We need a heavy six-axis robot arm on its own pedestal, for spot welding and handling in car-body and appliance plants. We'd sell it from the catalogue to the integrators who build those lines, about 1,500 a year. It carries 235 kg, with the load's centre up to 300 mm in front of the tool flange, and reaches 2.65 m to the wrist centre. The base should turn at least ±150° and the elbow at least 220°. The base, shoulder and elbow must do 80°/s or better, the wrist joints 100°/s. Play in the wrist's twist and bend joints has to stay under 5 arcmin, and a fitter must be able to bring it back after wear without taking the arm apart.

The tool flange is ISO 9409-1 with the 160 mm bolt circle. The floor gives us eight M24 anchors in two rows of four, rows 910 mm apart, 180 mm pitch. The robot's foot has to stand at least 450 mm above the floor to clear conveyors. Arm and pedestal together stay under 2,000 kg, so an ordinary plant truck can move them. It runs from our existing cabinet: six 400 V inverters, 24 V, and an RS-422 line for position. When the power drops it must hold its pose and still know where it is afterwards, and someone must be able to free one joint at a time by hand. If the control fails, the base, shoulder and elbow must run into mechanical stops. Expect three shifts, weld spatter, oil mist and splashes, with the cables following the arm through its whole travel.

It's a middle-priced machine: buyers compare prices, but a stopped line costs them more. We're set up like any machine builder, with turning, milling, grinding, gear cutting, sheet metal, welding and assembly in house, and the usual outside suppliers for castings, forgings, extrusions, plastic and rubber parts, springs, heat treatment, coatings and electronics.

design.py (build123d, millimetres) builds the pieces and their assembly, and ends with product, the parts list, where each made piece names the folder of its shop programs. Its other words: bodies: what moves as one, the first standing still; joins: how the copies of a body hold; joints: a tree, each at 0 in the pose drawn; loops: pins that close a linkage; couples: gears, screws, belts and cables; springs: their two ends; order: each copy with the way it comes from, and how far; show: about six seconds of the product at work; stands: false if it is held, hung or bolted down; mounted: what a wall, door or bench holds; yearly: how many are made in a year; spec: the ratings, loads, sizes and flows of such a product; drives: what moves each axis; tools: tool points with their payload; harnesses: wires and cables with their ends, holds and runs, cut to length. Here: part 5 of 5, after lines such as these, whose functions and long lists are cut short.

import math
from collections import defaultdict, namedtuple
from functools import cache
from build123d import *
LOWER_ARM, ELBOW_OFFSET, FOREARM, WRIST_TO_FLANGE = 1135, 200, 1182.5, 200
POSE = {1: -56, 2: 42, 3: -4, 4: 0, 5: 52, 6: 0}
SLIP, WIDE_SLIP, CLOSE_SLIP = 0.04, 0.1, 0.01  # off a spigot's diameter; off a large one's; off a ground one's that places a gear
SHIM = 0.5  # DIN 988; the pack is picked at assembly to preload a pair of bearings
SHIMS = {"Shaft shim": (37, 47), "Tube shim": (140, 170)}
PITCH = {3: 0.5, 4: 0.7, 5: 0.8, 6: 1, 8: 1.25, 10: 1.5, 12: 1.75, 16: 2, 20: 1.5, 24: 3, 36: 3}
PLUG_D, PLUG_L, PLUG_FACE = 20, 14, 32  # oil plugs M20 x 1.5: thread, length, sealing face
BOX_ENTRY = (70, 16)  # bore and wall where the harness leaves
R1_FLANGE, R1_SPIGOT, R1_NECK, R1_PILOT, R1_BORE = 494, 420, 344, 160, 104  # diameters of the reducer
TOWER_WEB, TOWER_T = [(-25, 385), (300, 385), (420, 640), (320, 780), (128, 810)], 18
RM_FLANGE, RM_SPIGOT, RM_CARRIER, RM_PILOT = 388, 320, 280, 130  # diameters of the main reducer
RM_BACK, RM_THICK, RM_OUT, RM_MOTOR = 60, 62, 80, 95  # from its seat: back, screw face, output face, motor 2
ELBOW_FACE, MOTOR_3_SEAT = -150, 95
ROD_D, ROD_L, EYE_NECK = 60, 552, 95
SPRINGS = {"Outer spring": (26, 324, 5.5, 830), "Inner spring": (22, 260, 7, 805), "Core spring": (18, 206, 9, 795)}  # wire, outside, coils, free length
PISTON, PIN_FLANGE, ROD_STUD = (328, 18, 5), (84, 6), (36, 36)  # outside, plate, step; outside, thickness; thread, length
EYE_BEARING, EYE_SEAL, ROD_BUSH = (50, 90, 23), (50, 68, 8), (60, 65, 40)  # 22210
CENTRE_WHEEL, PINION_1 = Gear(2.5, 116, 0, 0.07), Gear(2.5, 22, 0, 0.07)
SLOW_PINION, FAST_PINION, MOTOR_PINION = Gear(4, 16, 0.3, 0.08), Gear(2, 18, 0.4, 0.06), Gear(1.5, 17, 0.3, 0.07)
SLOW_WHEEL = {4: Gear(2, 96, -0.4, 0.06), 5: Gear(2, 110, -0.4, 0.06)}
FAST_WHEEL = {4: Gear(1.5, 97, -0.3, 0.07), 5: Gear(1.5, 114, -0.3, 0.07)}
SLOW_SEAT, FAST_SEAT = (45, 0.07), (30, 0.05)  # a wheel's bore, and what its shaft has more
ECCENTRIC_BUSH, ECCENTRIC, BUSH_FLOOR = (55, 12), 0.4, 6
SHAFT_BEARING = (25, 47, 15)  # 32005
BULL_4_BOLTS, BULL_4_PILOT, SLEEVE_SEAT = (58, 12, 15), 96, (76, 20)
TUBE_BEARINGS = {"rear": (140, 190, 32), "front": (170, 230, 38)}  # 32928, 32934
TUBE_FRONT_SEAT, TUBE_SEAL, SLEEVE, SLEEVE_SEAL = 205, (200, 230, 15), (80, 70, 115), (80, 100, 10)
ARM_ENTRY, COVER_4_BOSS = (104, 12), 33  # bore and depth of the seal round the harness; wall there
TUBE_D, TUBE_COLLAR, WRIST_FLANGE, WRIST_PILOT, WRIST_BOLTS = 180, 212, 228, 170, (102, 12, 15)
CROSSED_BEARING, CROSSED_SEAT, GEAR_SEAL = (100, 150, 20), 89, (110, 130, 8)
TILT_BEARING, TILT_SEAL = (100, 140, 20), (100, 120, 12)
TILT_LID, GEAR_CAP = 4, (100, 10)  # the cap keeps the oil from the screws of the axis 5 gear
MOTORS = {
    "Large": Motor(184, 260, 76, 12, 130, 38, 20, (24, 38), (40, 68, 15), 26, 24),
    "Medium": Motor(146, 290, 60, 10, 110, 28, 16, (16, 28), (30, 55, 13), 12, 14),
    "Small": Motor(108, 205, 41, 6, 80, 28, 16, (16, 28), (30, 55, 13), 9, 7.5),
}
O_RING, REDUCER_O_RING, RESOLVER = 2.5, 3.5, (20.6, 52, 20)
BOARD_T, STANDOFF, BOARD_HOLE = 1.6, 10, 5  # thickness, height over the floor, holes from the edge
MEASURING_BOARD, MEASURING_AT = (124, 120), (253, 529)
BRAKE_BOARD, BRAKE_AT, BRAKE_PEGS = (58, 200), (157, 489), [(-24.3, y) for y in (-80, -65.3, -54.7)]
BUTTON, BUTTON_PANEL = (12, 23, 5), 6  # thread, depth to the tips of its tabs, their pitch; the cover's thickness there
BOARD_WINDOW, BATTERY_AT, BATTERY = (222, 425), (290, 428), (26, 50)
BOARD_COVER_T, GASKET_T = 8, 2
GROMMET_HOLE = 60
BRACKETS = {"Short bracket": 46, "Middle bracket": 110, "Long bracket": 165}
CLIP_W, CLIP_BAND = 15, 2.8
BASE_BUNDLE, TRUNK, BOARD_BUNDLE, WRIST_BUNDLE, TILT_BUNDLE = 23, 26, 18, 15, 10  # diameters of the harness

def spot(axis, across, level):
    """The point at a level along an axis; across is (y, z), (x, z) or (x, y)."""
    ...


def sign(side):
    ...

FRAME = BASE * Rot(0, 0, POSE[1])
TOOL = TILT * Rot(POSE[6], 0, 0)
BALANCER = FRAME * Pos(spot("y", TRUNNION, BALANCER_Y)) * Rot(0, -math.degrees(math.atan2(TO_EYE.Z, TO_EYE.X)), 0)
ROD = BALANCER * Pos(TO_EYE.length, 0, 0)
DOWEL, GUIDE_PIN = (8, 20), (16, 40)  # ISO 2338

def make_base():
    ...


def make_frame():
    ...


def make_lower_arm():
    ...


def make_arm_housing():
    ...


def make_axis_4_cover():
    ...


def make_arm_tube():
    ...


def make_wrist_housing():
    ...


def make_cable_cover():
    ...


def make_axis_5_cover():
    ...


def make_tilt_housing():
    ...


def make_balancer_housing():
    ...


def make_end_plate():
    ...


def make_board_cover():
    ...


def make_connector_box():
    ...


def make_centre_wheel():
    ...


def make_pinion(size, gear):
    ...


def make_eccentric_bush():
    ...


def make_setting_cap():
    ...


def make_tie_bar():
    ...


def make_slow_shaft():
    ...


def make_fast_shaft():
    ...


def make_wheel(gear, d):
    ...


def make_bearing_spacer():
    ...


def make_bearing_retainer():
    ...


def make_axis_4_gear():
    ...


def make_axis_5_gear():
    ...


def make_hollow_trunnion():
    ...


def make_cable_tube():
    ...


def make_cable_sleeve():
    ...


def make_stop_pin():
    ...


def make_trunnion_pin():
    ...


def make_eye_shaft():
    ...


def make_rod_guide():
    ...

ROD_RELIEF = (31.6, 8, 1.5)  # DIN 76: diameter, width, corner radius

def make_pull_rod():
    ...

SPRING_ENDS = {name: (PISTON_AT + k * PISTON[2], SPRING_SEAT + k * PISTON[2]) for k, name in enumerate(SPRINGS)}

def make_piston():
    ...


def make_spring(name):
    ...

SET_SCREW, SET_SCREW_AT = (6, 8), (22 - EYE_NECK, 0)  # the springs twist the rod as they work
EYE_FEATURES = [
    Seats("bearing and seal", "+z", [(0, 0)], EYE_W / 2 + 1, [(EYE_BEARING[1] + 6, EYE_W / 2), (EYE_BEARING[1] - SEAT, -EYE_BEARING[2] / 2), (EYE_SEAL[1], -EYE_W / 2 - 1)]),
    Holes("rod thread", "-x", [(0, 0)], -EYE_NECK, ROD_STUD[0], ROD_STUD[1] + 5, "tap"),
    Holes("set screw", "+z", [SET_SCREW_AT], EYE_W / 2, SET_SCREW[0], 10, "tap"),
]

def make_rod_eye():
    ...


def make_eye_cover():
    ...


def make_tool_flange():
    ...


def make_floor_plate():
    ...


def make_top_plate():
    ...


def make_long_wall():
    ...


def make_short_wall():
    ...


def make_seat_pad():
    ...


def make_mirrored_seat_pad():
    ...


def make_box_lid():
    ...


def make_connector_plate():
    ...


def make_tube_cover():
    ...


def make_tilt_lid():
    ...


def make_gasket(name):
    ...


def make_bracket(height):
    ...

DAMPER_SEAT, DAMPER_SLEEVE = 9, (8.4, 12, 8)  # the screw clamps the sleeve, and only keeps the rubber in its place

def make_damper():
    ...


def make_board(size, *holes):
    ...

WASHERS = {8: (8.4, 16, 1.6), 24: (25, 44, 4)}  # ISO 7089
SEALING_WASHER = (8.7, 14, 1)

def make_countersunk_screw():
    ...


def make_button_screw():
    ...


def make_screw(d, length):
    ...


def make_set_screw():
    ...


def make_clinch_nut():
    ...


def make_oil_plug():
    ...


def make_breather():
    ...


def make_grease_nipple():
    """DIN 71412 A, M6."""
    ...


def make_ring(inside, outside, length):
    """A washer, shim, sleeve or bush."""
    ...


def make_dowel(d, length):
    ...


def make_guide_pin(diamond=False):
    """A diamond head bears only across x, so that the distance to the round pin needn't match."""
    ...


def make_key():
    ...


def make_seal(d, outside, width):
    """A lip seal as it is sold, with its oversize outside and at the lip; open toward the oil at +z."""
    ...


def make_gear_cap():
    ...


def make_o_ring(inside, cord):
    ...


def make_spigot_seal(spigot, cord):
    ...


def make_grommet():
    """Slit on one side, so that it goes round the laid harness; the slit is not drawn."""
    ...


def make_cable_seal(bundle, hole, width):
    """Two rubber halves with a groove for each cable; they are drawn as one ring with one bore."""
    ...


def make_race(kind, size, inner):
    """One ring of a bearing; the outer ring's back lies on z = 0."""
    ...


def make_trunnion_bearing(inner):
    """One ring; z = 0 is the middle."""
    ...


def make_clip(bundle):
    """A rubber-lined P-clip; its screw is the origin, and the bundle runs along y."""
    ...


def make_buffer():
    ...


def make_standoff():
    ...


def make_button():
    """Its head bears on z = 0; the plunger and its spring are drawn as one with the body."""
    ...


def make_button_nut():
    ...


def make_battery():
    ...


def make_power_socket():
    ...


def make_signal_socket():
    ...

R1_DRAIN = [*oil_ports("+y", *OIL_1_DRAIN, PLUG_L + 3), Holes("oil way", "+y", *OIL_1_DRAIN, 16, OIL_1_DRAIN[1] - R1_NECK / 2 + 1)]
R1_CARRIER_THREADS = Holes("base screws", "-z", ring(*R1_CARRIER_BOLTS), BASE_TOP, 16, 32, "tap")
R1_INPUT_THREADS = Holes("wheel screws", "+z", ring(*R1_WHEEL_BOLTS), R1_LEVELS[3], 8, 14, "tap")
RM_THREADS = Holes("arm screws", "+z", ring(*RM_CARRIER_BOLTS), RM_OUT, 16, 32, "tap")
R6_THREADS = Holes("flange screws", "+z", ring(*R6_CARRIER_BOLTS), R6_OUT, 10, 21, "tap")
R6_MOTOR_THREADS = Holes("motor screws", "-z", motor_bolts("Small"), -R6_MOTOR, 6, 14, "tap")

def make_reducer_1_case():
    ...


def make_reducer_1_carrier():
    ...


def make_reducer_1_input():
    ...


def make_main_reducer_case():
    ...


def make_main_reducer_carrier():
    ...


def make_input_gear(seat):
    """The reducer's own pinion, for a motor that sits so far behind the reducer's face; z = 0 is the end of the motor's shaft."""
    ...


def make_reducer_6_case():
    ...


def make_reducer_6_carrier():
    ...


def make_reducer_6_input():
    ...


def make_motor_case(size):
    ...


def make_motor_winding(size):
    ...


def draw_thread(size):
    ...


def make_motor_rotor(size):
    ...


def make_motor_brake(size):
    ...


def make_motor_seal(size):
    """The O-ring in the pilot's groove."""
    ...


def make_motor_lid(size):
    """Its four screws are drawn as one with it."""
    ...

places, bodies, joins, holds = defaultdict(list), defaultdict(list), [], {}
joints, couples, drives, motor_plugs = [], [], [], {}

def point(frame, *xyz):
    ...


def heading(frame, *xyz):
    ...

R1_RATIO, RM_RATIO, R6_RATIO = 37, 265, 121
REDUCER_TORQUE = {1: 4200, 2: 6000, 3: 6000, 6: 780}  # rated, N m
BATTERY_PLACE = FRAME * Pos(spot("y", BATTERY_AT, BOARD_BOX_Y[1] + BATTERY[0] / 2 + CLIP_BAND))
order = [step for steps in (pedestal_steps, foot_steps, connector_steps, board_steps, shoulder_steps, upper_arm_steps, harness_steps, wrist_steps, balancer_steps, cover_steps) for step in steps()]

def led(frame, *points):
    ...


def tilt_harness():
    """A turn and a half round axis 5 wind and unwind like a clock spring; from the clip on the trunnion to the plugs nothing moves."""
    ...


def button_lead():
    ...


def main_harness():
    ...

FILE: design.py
battery_lead = {
    "name": "Battery lead",
    "after": "@battery",
    "ends": {"cell": {"on": "Battery-1", "by": "lead", "at": point(BATTERY_PLACE, 0, 0, BATTERY[1] / 2), "out": [0, 0, 1], "row": heading(FRAME, 1, 0, 0)}, "plug": {"board": "Measuring board-1", "ref": "J4"}},
    "runs": [["cell", 70, *led(FRAME, (292, 222, 472)), "plug"]],
    "wires": [["BATTERY", "cell.1", "plug.1", "AWG24 red", 0.001], ["GND", "cell.2", "plug.2", "AWG24 black", 0.001]],
}
harnesses = [main_harness(), tilt_harness(), button_lead(), battery_lead]


# ================================================================ what the pieces are
WHITE, BLACK = "#dededc paint", "#141414 paint"
# The iron is EN-GJS-500-7
IRON, ALLOY, GEAR_STEEL, PLATE, SHEET, BAR = "ductile iron", "aluminium A356", "case-hardening steel 16MnCr5", "mild steel S235", "steel DC01", "steel C45"
TOUGH, RACE, NBR = "alloy steel 42CrMo4", "bearing steel 100Cr6", "rubber NBR"
MADE = [
    (PLATE, BLACK, "Floor plate", "Top plate", "Long wall", "Short wall", "Seat pad", "Mirrored seat pad"),
    (IRON, WHITE, "Base", "Frame", "Lower arm", "Arm housing", "Arm tube", "Wrist housing", "Tilt housing", "Balancer housing", "End plate"),
    (ALLOY, WHITE, "Axis 4 cover", "Axis 5 cover", "Cable cover", "Board cover", "Connector box"),
    (SHEET, WHITE, "Box lid", "Connector plate", "Tube cover", "Tilt lid", *BRACKETS),
    (GEAR_STEEL, "ground steel", "Centre wheel", "Axis 1 pinion", "Motor pinion", "Slow shaft", "Fast shaft", "Axis 4 gear", "Axis 5 gear", *(f"Axis {n} {kind} wheel" for n in (4, 5) for kind in ("slow", "fast"))),
    (GEAR_STEEL, WHITE, "Trunnion pin", "Eye shaft"),
    ("structural steel S355", "zinc steel", "Cable tube", "Cable sleeve"),
    ("structural steel S355", WHITE, "Rod eye", "Eye cover"),
    (BAR, WHITE, "Rod guide", "Setting cap"),
    (TOUGH, WHITE, "Stop pin"),
    (IRON, "blackened steel", "Piston"),
    (BAR, "blackened steel", "Hollow trunnion"),
    (BAR, "ground steel", "Eccentric bush", "Bearing spacer"),
    (BAR, "steel", "Tie bar"),
    ("structural steel S355", "steel", "Bearing retainer"),
    (TOUGH, "chrome", "Pull rod"),
    (TOUGH, "blackened steel", "Tool flange"),
    ("spring steel", "blackened steel", *SPRINGS),  # 51CrV4, coiled hot, tempered, ground, peened and preset
    (NBR, "grey rubber", "Damper", "Board gasket", "Tube gasket", "Lid gasket", "Plate gasket", "Tilt gasket"),
    ("foam", "grey rubber", "Wrist gasket"),  # closed-cell EPDM, which two screws can squeeze
    ("FR4", "green plastic", "Measuring board", "Brake board"),
]


def thread(male, d, start, end):
    return {"male": male, "d": d, "pitch": PITCH[d], "from": list(start), "to": list(end)}


def tapped(holes):
    return [thread(False, holes.d, spot(holes.side, at, holes.level), spot(holes.side, at, holes.level - sign(holes.side) * holes.depth)) for at in holes.points]


def unit(name, parts):
    """The parts of one bought unit: name, grams, chief material, finish and, for some, tapped holes."""
    return {part: {"bought": name, "grams": grams, "material": material, "finish": finish, **({"threads": tapped(holes[0])} if holes else {})} for part, grams, material, finish, *holes in parts}

def piece_list():
    pieces = {name: {"folder": name.lower().replace(" ", "_"), "material": material, "finish": finish} for material, finish, *names in MADE for name in names}
    pieces["Pull rod"]["threads"] = [thread(True, ROD_STUD[0], (0, 0, ROD_L + ROD_RELIEF[1]), (0, 0, ROD_L + ROD_STUD[1]))]
    pieces["Rod eye"]["threads"] = [tap for holes in EYE_FEATURES[1:] for tap in tapped(holes)]
    pieces |= unit(f"hollow cycloidal reducer, {R1_RATIO} to 1, {REDUCER_TORQUE[1]} N m, with main bearings and seals", [
        ("Reducer 1 case", 44000, IRON, WHITE, R1_DRAIN[1]), ("Reducer 1 carrier", 60000, IRON, "dark grey paint", R1_CARRIER_THREADS),
        ("Reducer 1 input", 5500, GEAR_STEEL, "ground steel", R1_INPUT_THREADS), ("Reducer 1 seal", 15, NBR, "black rubber"),
    ])
    pieces |= unit(f"cycloidal reducer, {RM_RATIO} to 1, {REDUCER_TORQUE[2]} N m, with main bearings and seals", [
        ("Main reducer case", 33000, IRON, WHITE), ("Main reducer carrier", 50000, IRON, "ground steel", RM_THREADS), ("Main reducer seal", 12, NBR, "black rubber"),
        ("Short input gear", 1200, GEAR_STEEL, "ground steel"), ("Long input gear", 2200, GEAR_STEEL, "ground steel"),
    ])
    pieces |= unit(f"cycloidal reducer, {R6_RATIO} to 1, {REDUCER_TORQUE[6]} N m, with main bearings, seal, grease and motor flange", [
        ("Reducer 6 case", 3800, IRON, WHITE, R6_MOTOR_THREADS), ("Reducer 6 carrier", 5200, IRON, "ground steel", R6_THREADS), ("Reducer 6 input", 220, GEAR_STEEL, "ground steel"),
    ])
    shares = [  # grams in each kilogram of a motor
        ("case", 270, ALLOY, WHITE), ("winding", 370, "electrical steel M270-35A", "copper"), ("rotor", 200, BAR, "ground steel"), ("bearing", 10, RACE, "ground steel"),
        ("brake", 105, BAR, "blackened steel"), ("resolver", 10, "electrical steel M270-35A", "brass"), ("lid", 25, ALLOY, WHITE), ("seal", 0.1, NBR, "black rubber"),
    ]
    for size, m in MOTORS.items():
        name = f"AC servo motor {m.side} square, 400 V, {m.torque} N m, up to 4000 rpm, with 24 V spring brake, resolver, PTC and shaft seal"
        pieces |= unit(name, [(f"{size} motor {part}", round(share * m.kg, 1), *looks) for part, share, *looks in shares])
        pieces[f"{size} motor rotor"]["threads"] = tapped(draw_thread(size))
    for piece, name, grams in (("Shaft bearing", "taper roller bearing 32005, 25 x 47 x 15", 110), ("Front tube bearing", "taper roller bearing 32934, 170 x 230 x 38", 4500), ("Rear tube bearing", "taper roller bearing 32928, 140 x 190 x 32", 2550),
                               ("Tilt bearing", "deep groove ball bearing 61920-2RS C3, 100 x 140 x 20", 830), ("Crossed bearing", "crossed roller bearing 100 x 150 x 20, preloaded", 1450),
                               ("Eye bearing", "spherical roller bearing 22210, 50 x 90 x 23", 600), ("Trunnion bearing", "spherical plain bearing GE50UK-2RS, 50 x 75 x 35, PTFE fabric, sealed", 550)):
        pieces |= unit(name, [(f"{piece} outer ring", round(0.25 * grams), RACE, "ground steel"), (f"{piece} inner ring", round(0.75 * grams), RACE, "ground steel")])
    for d, outside, width in (EYE_SEAL, SLEEVE_SEAL, TILT_SEAL, GEAR_SEAL, TUBE_SEAL):
        pieces |= unit(f"rotary shaft seal {d} x {outside} x {width}, type A, nbr", [(f"Seal {d}", round(d * width * (outside - d) / 260), NBR, "black rubber")])
    for bundle in (TILT_BUNDLE, WRIST_BUNDLE, BOARD_BUNDLE, TRUNK, BASE_BUNDLE):
        pieces |= unit(f"cable clamp DIN3016 for a bundle of {bundle}, steel band {CLIP_W} with rubber profile, for one screw M6", [(f"Clip {bundle}", bundle / 2 + 6, SHEET, "zinc steel")])
    for piece, bundle, (hole, width) in (("Box cable seal", BASE_BUNDLE, BOX_ENTRY), ("Arm cable seal", WRIST_BUNDLE, ARM_ENTRY)):
        pieces |= unit(f"split cable entry grommet for a {hole} mm hole, {width} wide, IP67, nbr", [(piece, round((hole**2 - bundle**2) * width / 1000), NBR, "black rubber")])
    for piece, head in (("Guide pin", "round"), ("Diamond pin", "diamond")):
        pieces |= unit("locating pin {} x {}, hardened and ground, shank r6, {} head e7".format(*GUIDE_PIN, head), [(piece, 58, BAR, "ground steel")])
    for piece, (d, outside) in SHIMS.items():
        pieces |= unit(f"shim ring {d} x {outside} x {SHIM}, steel, DIN 988", [(piece, round((outside**2 - d**2) * SHIM / 162), SHEET, "steel")])
    pieces |= {name: {"bought": "ISO4762 " + name.split()[1], "finish": "blackened steel" if name in DARK_SCREWS else "zinc steel"} for name in places if name.startswith("Screw")}
    pieces["Screw M24x100"] |= {"bought": "socket head cap screw M24 x 100, class 8.8", "material": "bolt steel 23MnB4", "grams": 500, "threads": [thread(True, 24, (0, 0, -40), (0, 0, -100))]}
    return pieces | {
        **{f"Washer M{d}": {"bought": f"ISO7089 M{d}"} for d in WASHERS},
        "Earth screw": {"bought": "ISO4762 M6x20", "finish": "zinc steel"},
        "Countersunk screw": {"bought": "ISO10642 M6x16", "finish": "zinc steel"},
        "Button screw": {"bought": "ISO7380 M6x16", "finish": "zinc steel"},
        "Set screw": {"bought": "ISO4026 M{}x{}".format(*SET_SCREW)},
        "Clinch nut": {"bought": "CLINCH M6"},
        "Gear O-ring": {"bought": f"ORING {BULL_4_PILOT - 2 * O_RING:g}x{O_RING}", "material": NBR},
        "Wrist O-ring": {"bought": f"ORING {WRIST_PILOT - 2 * O_RING:g}x{O_RING}", "material": NBR},
        "Cap O-ring": {"bought": f"ORING {ECCENTRIC_BUSH[0] + 1}x{O_RING}", "material": NBR},
        **unit("end cover seal {} x {}, nbr on a steel cup".format(*GEAR_CAP), [("Gear cap", 75, NBR, "black rubber")]),
        **unit(f"split cable grommet for a {GROMMET_HOLE} mm hole, bore {BOARD_BUNDLE}, {TOWER_T} mm wall", [("Grommet", 85, NBR, "black rubber")]),
        **unit("steel spacer sleeve {} x {} x {}".format(*DAMPER_SLEEVE), [("Damper sleeve", 3.6, PLATE, "zinc steel")]),
        "Dowel": {"bought": "ISO2338 {}x{}".format(*DOWEL)},
        **unit("bonded sealing washer {} x {} x {}".format(*SEALING_WASHER), [("Sealing washer", 0.7, SHEET, "zinc steel")]),
        **unit("parallel key DIN6885 A 8 x 7 x 18, steel C45", [("Key", 7, BAR, "steel")]),
        "Rod bush": {"bought": "wrapped composite bush 60 x 65 x 40", "material": "phosphor bronze", "finish": "bronze", "grams": 150},
        "Oil plug": {"bought": "screw plug M20x1.5 with captive NBR seal, hexagon socket 10", "material": PLATE, "finish": "blackened steel", "grams": 45, "threads": [thread(True, PLUG_D, (0, 0, 0), (0, 0, -PLUG_L))]},
        "Buffer": {"bought": "rubber stop buffer 40 x 30 with one stud M8, cut to 10", "material": "rubber NR", "finish": "black rubber", "grams": 62, "threads": [thread(True, 8, (0, 0, 0), (0, 0, -10))]},
        "Standoff": {"bought": "brass spacer bolt for boards, M3 inside and outside, 10 long", "material": "brass C360", "finish": "brass", "grams": 2, "threads": [thread(True, 3, (0, 0, 0), (0, 0, -6)), thread(False, 3, (0, 0, STANDOFF), (0, 0, STANDOFF - 6))]},
        "Brake button": {"bought": "panel push button 12 mm, momentary, flush, 2 A, IP67, with an O-ring under its head", "material": "stainless 304", "finish": "steel", "grams": 5.8, "threads": [thread(True, BUTTON[0], (0, 0, 0), (0, 0, -12)) | {"pitch": 0.75}]},
        "Button nut": {"bought": "panel nut M12x0.75", "material": "brass C360", "finish": "nickel", "grams": 1.3, "threads": [thread(False, BUTTON[0], (0, 0, 0), (0, 0, -3)) | {"pitch": 0.75}]},
        "Breather": {"bought": "membrane vent plug M12, IP67, hexagon socket 6", "material": "PA6", "finish": "grey plastic", "grams": 3, "threads": [thread(True, 12, (0, 0, 0), (0, 0, -BOARD_COVER_T))]},
        "Grease nipple": {"bought": "straight grease nipple M6 x 1 with conical head", "material": "free-cutting steel 11SMnPb30", "finish": "zinc steel", "grams": 3.1, "threads": [thread(True, 6, (0, 0, 0), (0, 0, -5.5))]},
        "Battery": {"bought": "lithium cell size C, 3.6 V 8.5 Ah, primary, with fuse and leads", "material": "steel DC01", "finish": "blue plastic", "grams": 55},
        "Power socket": {"bought": "heavy-duty modular bulkhead connector, size 24 B, 500 V, 9 poles of 40 A and 16 of 16 A, leading PE contact with an earth bar for 8 wires, flange gasket", "material": "aluminium A380", "finish": "grey paint", "grams": 380},
        "Signal socket": {"bought": "M23 flange connector, 9 poles, 160 V 8 A, with O-ring", "material": "brass C360", "finish": "nickel", "grams": 45},
    }


DARK_SCREWS = ("Screw M12x80",)


def placed(name, piece):
    return [place * piece for place in places[name]]


if __name__ == "__main__":
    assembly = Compound(children=[
        *placed("Floor plate", make_floor_plate()),  # Floor plate
        *placed("Top plate", make_top_plate()),  # Top plate
        *placed("Long wall", make_long_wall()),  # Long wall
        *placed("Short wall", make_short_wall()),  # Short wall
        *placed("Seat pad", make_seat_pad()),  # Seat pad
        *placed("Mirrored seat pad", make_mirrored_seat_pad()),  # Mirrored seat pad
        *placed("Base", make_base()),  # Base
        *placed("Frame", make_frame()),  # Frame
        *placed("Lower arm", make_lower_arm()),  # Lower arm
        *placed("Arm housing", make_arm_housing()),  # Arm housing
        *placed("Arm tube", make_arm_tube()),  # Arm tube
        *placed("Wrist housing", make_wrist_housing()),  # Wrist housing
        *placed("Tilt housing", make_tilt_housing()),  # Tilt housing
        *placed("Balancer housing", make_balancer_housing()),  # Balancer housing
        *placed("End plate", make_end_plate()),  # End plate
        *placed("Axis 4 cover", make_axis_4_cover()),  # Axis 4 cover
        *placed("Axis 5 cover", make_axis_5_cover()),  # Axis 5 cover
        *placed("Cable cover", make_cable_cover()),  # Cable cover
        *placed("Board cover", make_board_cover()),  # Board cover
        *placed("Connector box", make_connector_box()),  # Connector box
        *placed("Box lid", make_box_lid()),  # Box lid
        *placed("Connector plate", make_connector_plate()),  # Connector plate
        *placed("Tube cover", make_tube_cover()),  # Tube cover
        *placed("Tilt lid", make_tilt_lid()),  # Tilt lid
        *placed("Short bracket", make_bracket(BRACKETS["Short bracket"])),  # Short bracket
        *placed("Middle bracket", make_bracket(BRACKETS["Middle bracket"])),  # Middle bracket
        *placed("Long bracket", make_bracket(BRACKETS["Long bracket"])),  # Long bracket
        *placed("Centre wheel", make_centre_wheel()),  # Centre wheel
        *placed("Axis 1 pinion", make_pinion("Large", PINION_1)),  # Axis 1 pinion
        *placed("Motor pinion", make_pinion("Small", MOTOR_PINION)),  # Motor pinion
        *placed("Slow shaft", make_slow_shaft()),  # Slow shaft
        *placed("Fast shaft", make_fast_shaft()),  # Fast shaft
        *placed("Axis 4 gear", make_axis_4_gear()),  # Axis 4 gear
        *placed("Axis 5 gear", make_axis_5_gear()),  # Axis 5 gear
        *placed("Axis 4 slow wheel", make_wheel(SLOW_WHEEL[4], SLOW_SEAT[0])),  # Axis 4 slow wheel
        *placed("Axis 4 fast wheel", make_wheel(FAST_WHEEL[4], FAST_SEAT[0])),  # Axis 4 fast wheel
        *placed("Axis 5 slow wheel", make_wheel(SLOW_WHEEL[5], SLOW_SEAT[0])),  # Axis 5 slow wheel
        *placed("Axis 5 fast wheel", make_wheel(FAST_WHEEL[5], FAST_SEAT[0])),  # Axis 5 fast wheel
        *placed("Trunnion pin", make_trunnion_pin()),  # Trunnion pin
        *placed("Eye shaft", make_eye_shaft()),  # Eye shaft
        *placed("Cable tube", make_cable_tube()),  # Cable tube
        *placed("Cable sleeve", make_cable_sleeve()),  # Cable sleeve
        *placed("Rod eye", make_rod_eye()),  # Rod eye
        *placed("Eye cover", make_eye_cover()),  # Eye cover
        *placed("Rod guide", make_rod_guide()),  # Rod guide
        *placed("Stop pin", make_stop_pin()),  # Stop pin
        *placed("Piston", make_piston()),  # Piston
        *placed("Hollow trunnion", make_hollow_trunnion()),  # Hollow trunnion
        *placed("Bearing spacer", make_bearing_spacer()),  # Bearing spacer
        *placed("Bearing retainer", make_bearing_retainer()),  # Bearing retainer
        *placed("Eccentric bush", make_eccentric_bush()),  # Eccentric bush
        *placed("Setting cap", make_setting_cap()),  # Setting cap
        *placed("Tie bar", make_tie_bar()),  # Tie bar
        *placed("Pull rod", make_pull_rod()),  # Pull rod
        *placed("Tool flange", make_tool_flange()),  # Tool flange
        *placed("Outer spring", make_spring("Outer spring")),  # Outer spring
        *placed("Inner spring", make_spring("Inner spring")),  # Inner spring
        *placed("Core spring", make_spring("Core spring")),  # Core spring
        *placed("Damper", make_damper()),  # Damper
        *placed("Board gasket", make_gasket("Board gasket")),  # Board gasket
        *placed("Tube gasket", make_gasket("Tube gasket")),  # Tube gasket
        *placed("Lid gasket", make_gasket("Lid gasket")),  # Lid gasket
        *placed("Plate gasket", make_gasket("Plate gasket")),  # Plate gasket
        *placed("Tilt gasket", make_gasket("Tilt gasket")),  # Tilt gasket
        *placed("Wrist gasket", make_gasket("Wrist gasket")),  # Wrist gasket
        *placed("Measuring board", make_board(MEASURING_BOARD)),  # Measuring board
        *placed("Brake board", make_board(BRAKE_BOARD, (3, BRAKE_PEGS))),  # Brake board
        *placed("Reducer 1 case", make_reducer_1_case()),  # Reducer 1 case
        *placed("Reducer 1 carrier", make_reducer_1_carrier()),  # Reducer 1 carrier
        *placed("Reducer 1 input", make_reducer_1_input()),  # Reducer 1 input
        *placed("Reducer 1 seal", make_spigot_seal(R1_SPIGOT - WIDE_SLIP, REDUCER_O_RING)),  # Reducer 1 seal
        *placed("Main reducer case", make_main_reducer_case()),  # Main reducer case
        *placed("Main reducer carrier", make_main_reducer_carrier()),  # Main reducer carrier
        *placed("Main reducer seal", make_spigot_seal(RM_SPIGOT - WIDE_SLIP, REDUCER_O_RING)),  # Main reducer seal
        *placed("Short input gear", make_input_gear(RM_MOTOR)),  # Short input gear
        *placed("Long input gear", make_input_gear(MOTOR_3_SEAT - ELBOW_FACE)),  # Long input gear
        *placed("Reducer 6 case", make_reducer_6_case()),  # Reducer 6 case
        *placed("Reducer 6 carrier", make_reducer_6_carrier()),  # Reducer 6 carrier
        *placed("Reducer 6 input", make_reducer_6_input()),  # Reducer 6 input
        *placed("Large motor case", make_motor_case("Large")),  # Large motor case
        *placed("Large motor winding", make_motor_winding("Large")),  # Large motor winding
        *placed("Large motor rotor", make_motor_rotor("Large")),  # Large motor rotor
        *placed("Large motor bearing", make_ring(*MOTORS["Large"].bearing)),  # Large motor bearing
        *placed("Large motor brake", make_motor_brake("Large")),  # Large motor brake
        *placed("Large motor resolver", make_ring(*RESOLVER)),  # Large motor resolver
        *placed("Large motor lid", make_motor_lid("Large")),  # Large motor lid
        *placed("Large motor seal", make_motor_seal("Large")),  # Large motor seal
        *placed("Medium motor case", make_motor_case("Medium")),  # Medium motor case
        *placed("Medium motor winding", make_motor_winding("Medium")),  # Medium motor winding
        *placed("Medium motor rotor", make_motor_rotor("Medium")),  # Medium motor rotor
        *placed("Medium motor bearing", make_ring(*MOTORS["Medium"].bearing)),  # Medium motor bearing
        *placed("Medium motor brake", make_motor_brake("Medium")),  # Medium motor brake
        *placed("Medium motor resolver", make_ring(*RESOLVER)),  # Medium motor resolver
        *placed("Medium motor lid", make_motor_lid("Medium")),  # Medium motor lid
        *placed("Medium motor seal", make_motor_seal("Medium")),  # Medium motor seal
        *placed("Small motor case", make_motor_case("Small")),  # Small motor case
        *placed("Small motor winding", make_motor_winding("Small")),  # Small motor winding
        *placed("Small motor rotor", make_motor_rotor("Small")),  # Small motor rotor
        *placed("Small motor bearing", make_ring(*MOTORS["Small"].bearing)),  # Small motor bearing
        *placed("Small motor brake", make_motor_brake("Small")),  # Small motor brake
        *placed("Small motor resolver", make_ring(*RESOLVER)),  # Small motor resolver
        *placed("Small motor lid", make_motor_lid("Small")),  # Small motor lid
        *placed("Small motor seal", make_motor_seal("Small")),  # Small motor seal
        *placed("Shaft bearing outer ring", make_race("taper", SHAFT_BEARING, inner=False)),  # Shaft bearing outer ring
        *placed("Shaft bearing inner ring", make_race("taper", SHAFT_BEARING, inner=True)),  # Shaft bearing inner ring
        *placed("Front tube bearing outer ring", make_race("taper", TUBE_BEARINGS["front"], inner=False)),  # Front tube bearing outer ring
        *placed("Front tube bearing inner ring", make_race("taper", TUBE_BEARINGS["front"], inner=True)),  # Front tube bearing inner ring
        *placed("Rear tube bearing outer ring", make_race("taper", TUBE_BEARINGS["rear"], inner=False)),  # Rear tube bearing outer ring
        *placed("Rear tube bearing inner ring", make_race("taper", TUBE_BEARINGS["rear"], inner=True)),  # Rear tube bearing inner ring
        *placed("Tilt bearing outer ring", make_race("ball", TILT_BEARING, inner=False)),  # Tilt bearing outer ring
        *placed("Tilt bearing inner ring", make_race("ball", TILT_BEARING, inner=True)),  # Tilt bearing inner ring
        *placed("Crossed bearing outer ring", make_race("crossed", CROSSED_BEARING, inner=False)),  # Crossed bearing outer ring
        *placed("Crossed bearing inner ring", make_race("crossed", CROSSED_BEARING, inner=True)),  # Crossed bearing inner ring
        *placed("Eye bearing outer ring", make_race("spherical", EYE_BEARING, inner=False)),  # Eye bearing outer ring
        *placed("Eye bearing inner ring", make_race("spherical", EYE_BEARING, inner=True)),  # Eye bearing inner ring
        *placed("Trunnion bearing outer ring", make_trunnion_bearing(inner=False)),  # Trunnion bearing outer ring
        *placed("Trunnion bearing inner ring", make_trunnion_bearing(inner=True)),  # Trunnion bearing inner ring
        *placed("Seal 50", make_seal(*EYE_SEAL)),  # Seal 50
        *placed("Seal 80", make_seal(*SLEEVE_SEAL)),  # Seal 80
        *placed("Seal 100", make_seal(*TILT_SEAL)),  # Seal 100
        *placed("Seal 110", make_seal(*GEAR_SEAL)),  # Seal 110
        *placed("Seal 200", make_seal(*TUBE_SEAL)),  # Seal 200
        *placed("Clip 10", make_clip(TILT_BUNDLE)),  # Clip 10
        *placed("Clip 15", make_clip(WRIST_BUNDLE)),  # Clip 15
        *placed("Clip 18", make_clip(BOARD_BUNDLE)),  # Clip 18
        *placed("Clip 26", make_clip(TRUNK)),  # Clip 26
        *placed("Clip 23", make_clip(BASE_BUNDLE)),  # Clip 23
        *placed("Box cable seal", make_cable_seal(BASE_BUNDLE, *BOX_ENTRY)),  # Box cable seal
        *placed("Arm cable seal", make_cable_seal(WRIST_BUNDLE, *ARM_ENTRY)),  # Arm cable seal
        *placed("Shaft shim", make_ring(*SHIMS["Shaft shim"], SHIM)),  # Shaft shim
        *placed("Tube shim", make_ring(*SHIMS["Tube shim"], SHIM)),  # Tube shim
        *placed("Screw M8x35", make_screw(8, 35)),  # Screw M8x35
        *placed("Screw M12x50", make_screw(12, 50)),  # Screw M12x50
        *placed("Screw M10x55", make_screw(10, 55)),  # Screw M10x55
        *placed("Screw M16x55", make_screw(16, 55)),  # Screw M16x55
        *placed("Screw M6x12", make_screw(6, 12)),  # Screw M6x12
        *placed("Screw M12x30", make_screw(12, 30)),  # Screw M12x30
        *placed("Screw M24x100", make_screw(24, 100)),  # Screw M24x100
        *placed("Screw M4x8", make_screw(4, 8)),  # Screw M4x8
        *placed("Screw M3x6", make_screw(3, 6)),  # Screw M3x6
        *placed("Screw M8x25", make_screw(8, 25)),  # Screw M8x25
        *placed("Screw M12x80", make_screw(12, 80)),  # Screw M12x80
        *placed("Screw M16x50", make_screw(16, 50)),  # Screw M16x50
        *placed("Screw M10x30", make_screw(10, 30)),  # Screw M10x30
        *placed("Screw M10x40", make_screw(10, 40)),  # Screw M10x40
        *placed("Screw M6x25", make_screw(6, 25)),  # Screw M6x25
        *placed("Screw M8x30", make_screw(8, 30)),  # Screw M8x30
        *placed("Screw M5x16", make_screw(5, 16)),  # Screw M5x16
        *placed("Screw M12x70", make_screw(12, 70)),  # Screw M12x70
        *placed("Screw M8x60", make_screw(8, 60)),  # Screw M8x60
        *placed("Screw M6x50", make_screw(6, 50)),  # Screw M6x50
        *placed("Screw M10x50", make_screw(10, 50)),  # Screw M10x50
        *placed("Screw M12x40", make_screw(12, 40)),  # Screw M12x40
        *placed("Screw M6x16", make_screw(6, 16)),  # Screw M6x16
        *placed("Screw M6x20", make_screw(6, 20)),  # Screw M6x20
        *placed("Washer M8", make_ring(*WASHERS[8])),  # Washer M8
        *placed("Washer M24", make_ring(*WASHERS[24])),  # Washer M24
        *placed("Earth screw", make_screw(6, 20)),  # Earth screw
        *placed("Countersunk screw", make_countersunk_screw()),  # Countersunk screw
        *placed("Button screw", make_button_screw()),  # Button screw
        *placed("Set screw", make_set_screw()),  # Set screw
        *placed("Clinch nut", make_clinch_nut()),  # Clinch nut
        *placed("Gear O-ring", make_o_ring(BULL_4_PILOT - 2 * O_RING, O_RING)),  # Gear O-ring
        *placed("Wrist O-ring", make_o_ring(WRIST_PILOT - 2 * O_RING, O_RING)),  # Wrist O-ring
        *placed("Cap O-ring", make_o_ring(ECCENTRIC_BUSH[0] + 1, O_RING)),  # Cap O-ring
        *placed("Gear cap", make_gear_cap()),  # Gear cap
        *placed("Grommet", make_grommet()),  # Grommet
        *placed("Damper sleeve", make_ring(*DAMPER_SLEEVE)),  # Damper sleeve
        *placed("Dowel", make_dowel(*DOWEL)),  # Dowel
        *placed("Guide pin", make_guide_pin()),  # Guide pin
        *placed("Diamond pin", make_guide_pin(diamond=True)),  # Diamond pin
        *placed("Sealing washer", make_ring(*SEALING_WASHER)),  # Sealing washer
        *placed("Key", make_key()),  # Key
        *placed("Rod bush", make_ring(*ROD_BUSH)),  # Rod bush
        *placed("Oil plug", make_oil_plug()),  # Oil plug
        *placed("Buffer", make_buffer()),  # Buffer
        *placed("Standoff", make_standoff()),  # Standoff
        *placed("Brake button", make_button()),  # Brake button
        *placed("Button nut", make_button_nut()),  # Button nut
        *placed("Breather", make_breather()),  # Breather
        *placed("Grease nipple", make_grease_nipple()),  # Grease nipple
        *placed("Battery", make_battery()),  # Battery
        *placed("Power socket", make_power_socket()),  # Power socket
        *placed("Signal socket", make_signal_socket()),  # Signal socket
    ])

product = {
    "name": "Six-axis industrial robot, 235 kg at 2.65 m, on a pedestal",
    "yearly": 1500,
    "pieces": piece_list(),
    "bodies": dict(bodies),
    "joins": joins,
    "joints": joints,
    "couples": couples,
    "loops": [{"between": ["rod", "lower arm"], "at": point(ROD), "axis": heading(ROD, 0, 1, 0)}],
    "springs": [{"copy": f"{name}-1", "from": ["balancer", point(BALANCER, head, 0, 0)], "to": ["rod", point(BALANCER, foot, 0, 0)]} for name, (foot, head) in SPRING_ENDS.items()],
    # Axis 2 is rated without the balancer, which takes up to 9 kN m; with 235 kg at 300 before the flange it leaves the drive 5800 N m at most
    "drives": sorted(drives, key=lambda drive: drive["joint"]),
    "tools": [{"on": "Tool flange-1", "at": point(TOOL, WRIST_TO_FLANGE, 0, 0), "payload_kg": 235}],
    "harnesses": harnesses,
    "order": order,
    "show": [
        {"move": {"axis 2": 20, "axis 3": -2, "axis 5": -18}, "seconds": 0.8},
        {"move": {"axis 2": -35, "axis 3": 8, "axis 5": 27}, "seconds": 1},
        {"move": {"axis 1": 120, "axis 2": -20, "axis 3": -25, "axis 4": 90, "axis 5": 10}, "seconds": 1.6},
        {"move": {"axis 5": -100, "axis 6": 360}, "seconds": 2},
        {"move": {f"axis {n}": 0 for n in POSE}, "seconds": 2},
    ],
    "stands": False,
    "mounted": ["Floor plate-1"],  # by eight anchors M24, which belong to the site
    "spec": {"grams": 1585000, "mates": [["Tool flange-1", "PCD 160"]]},
}
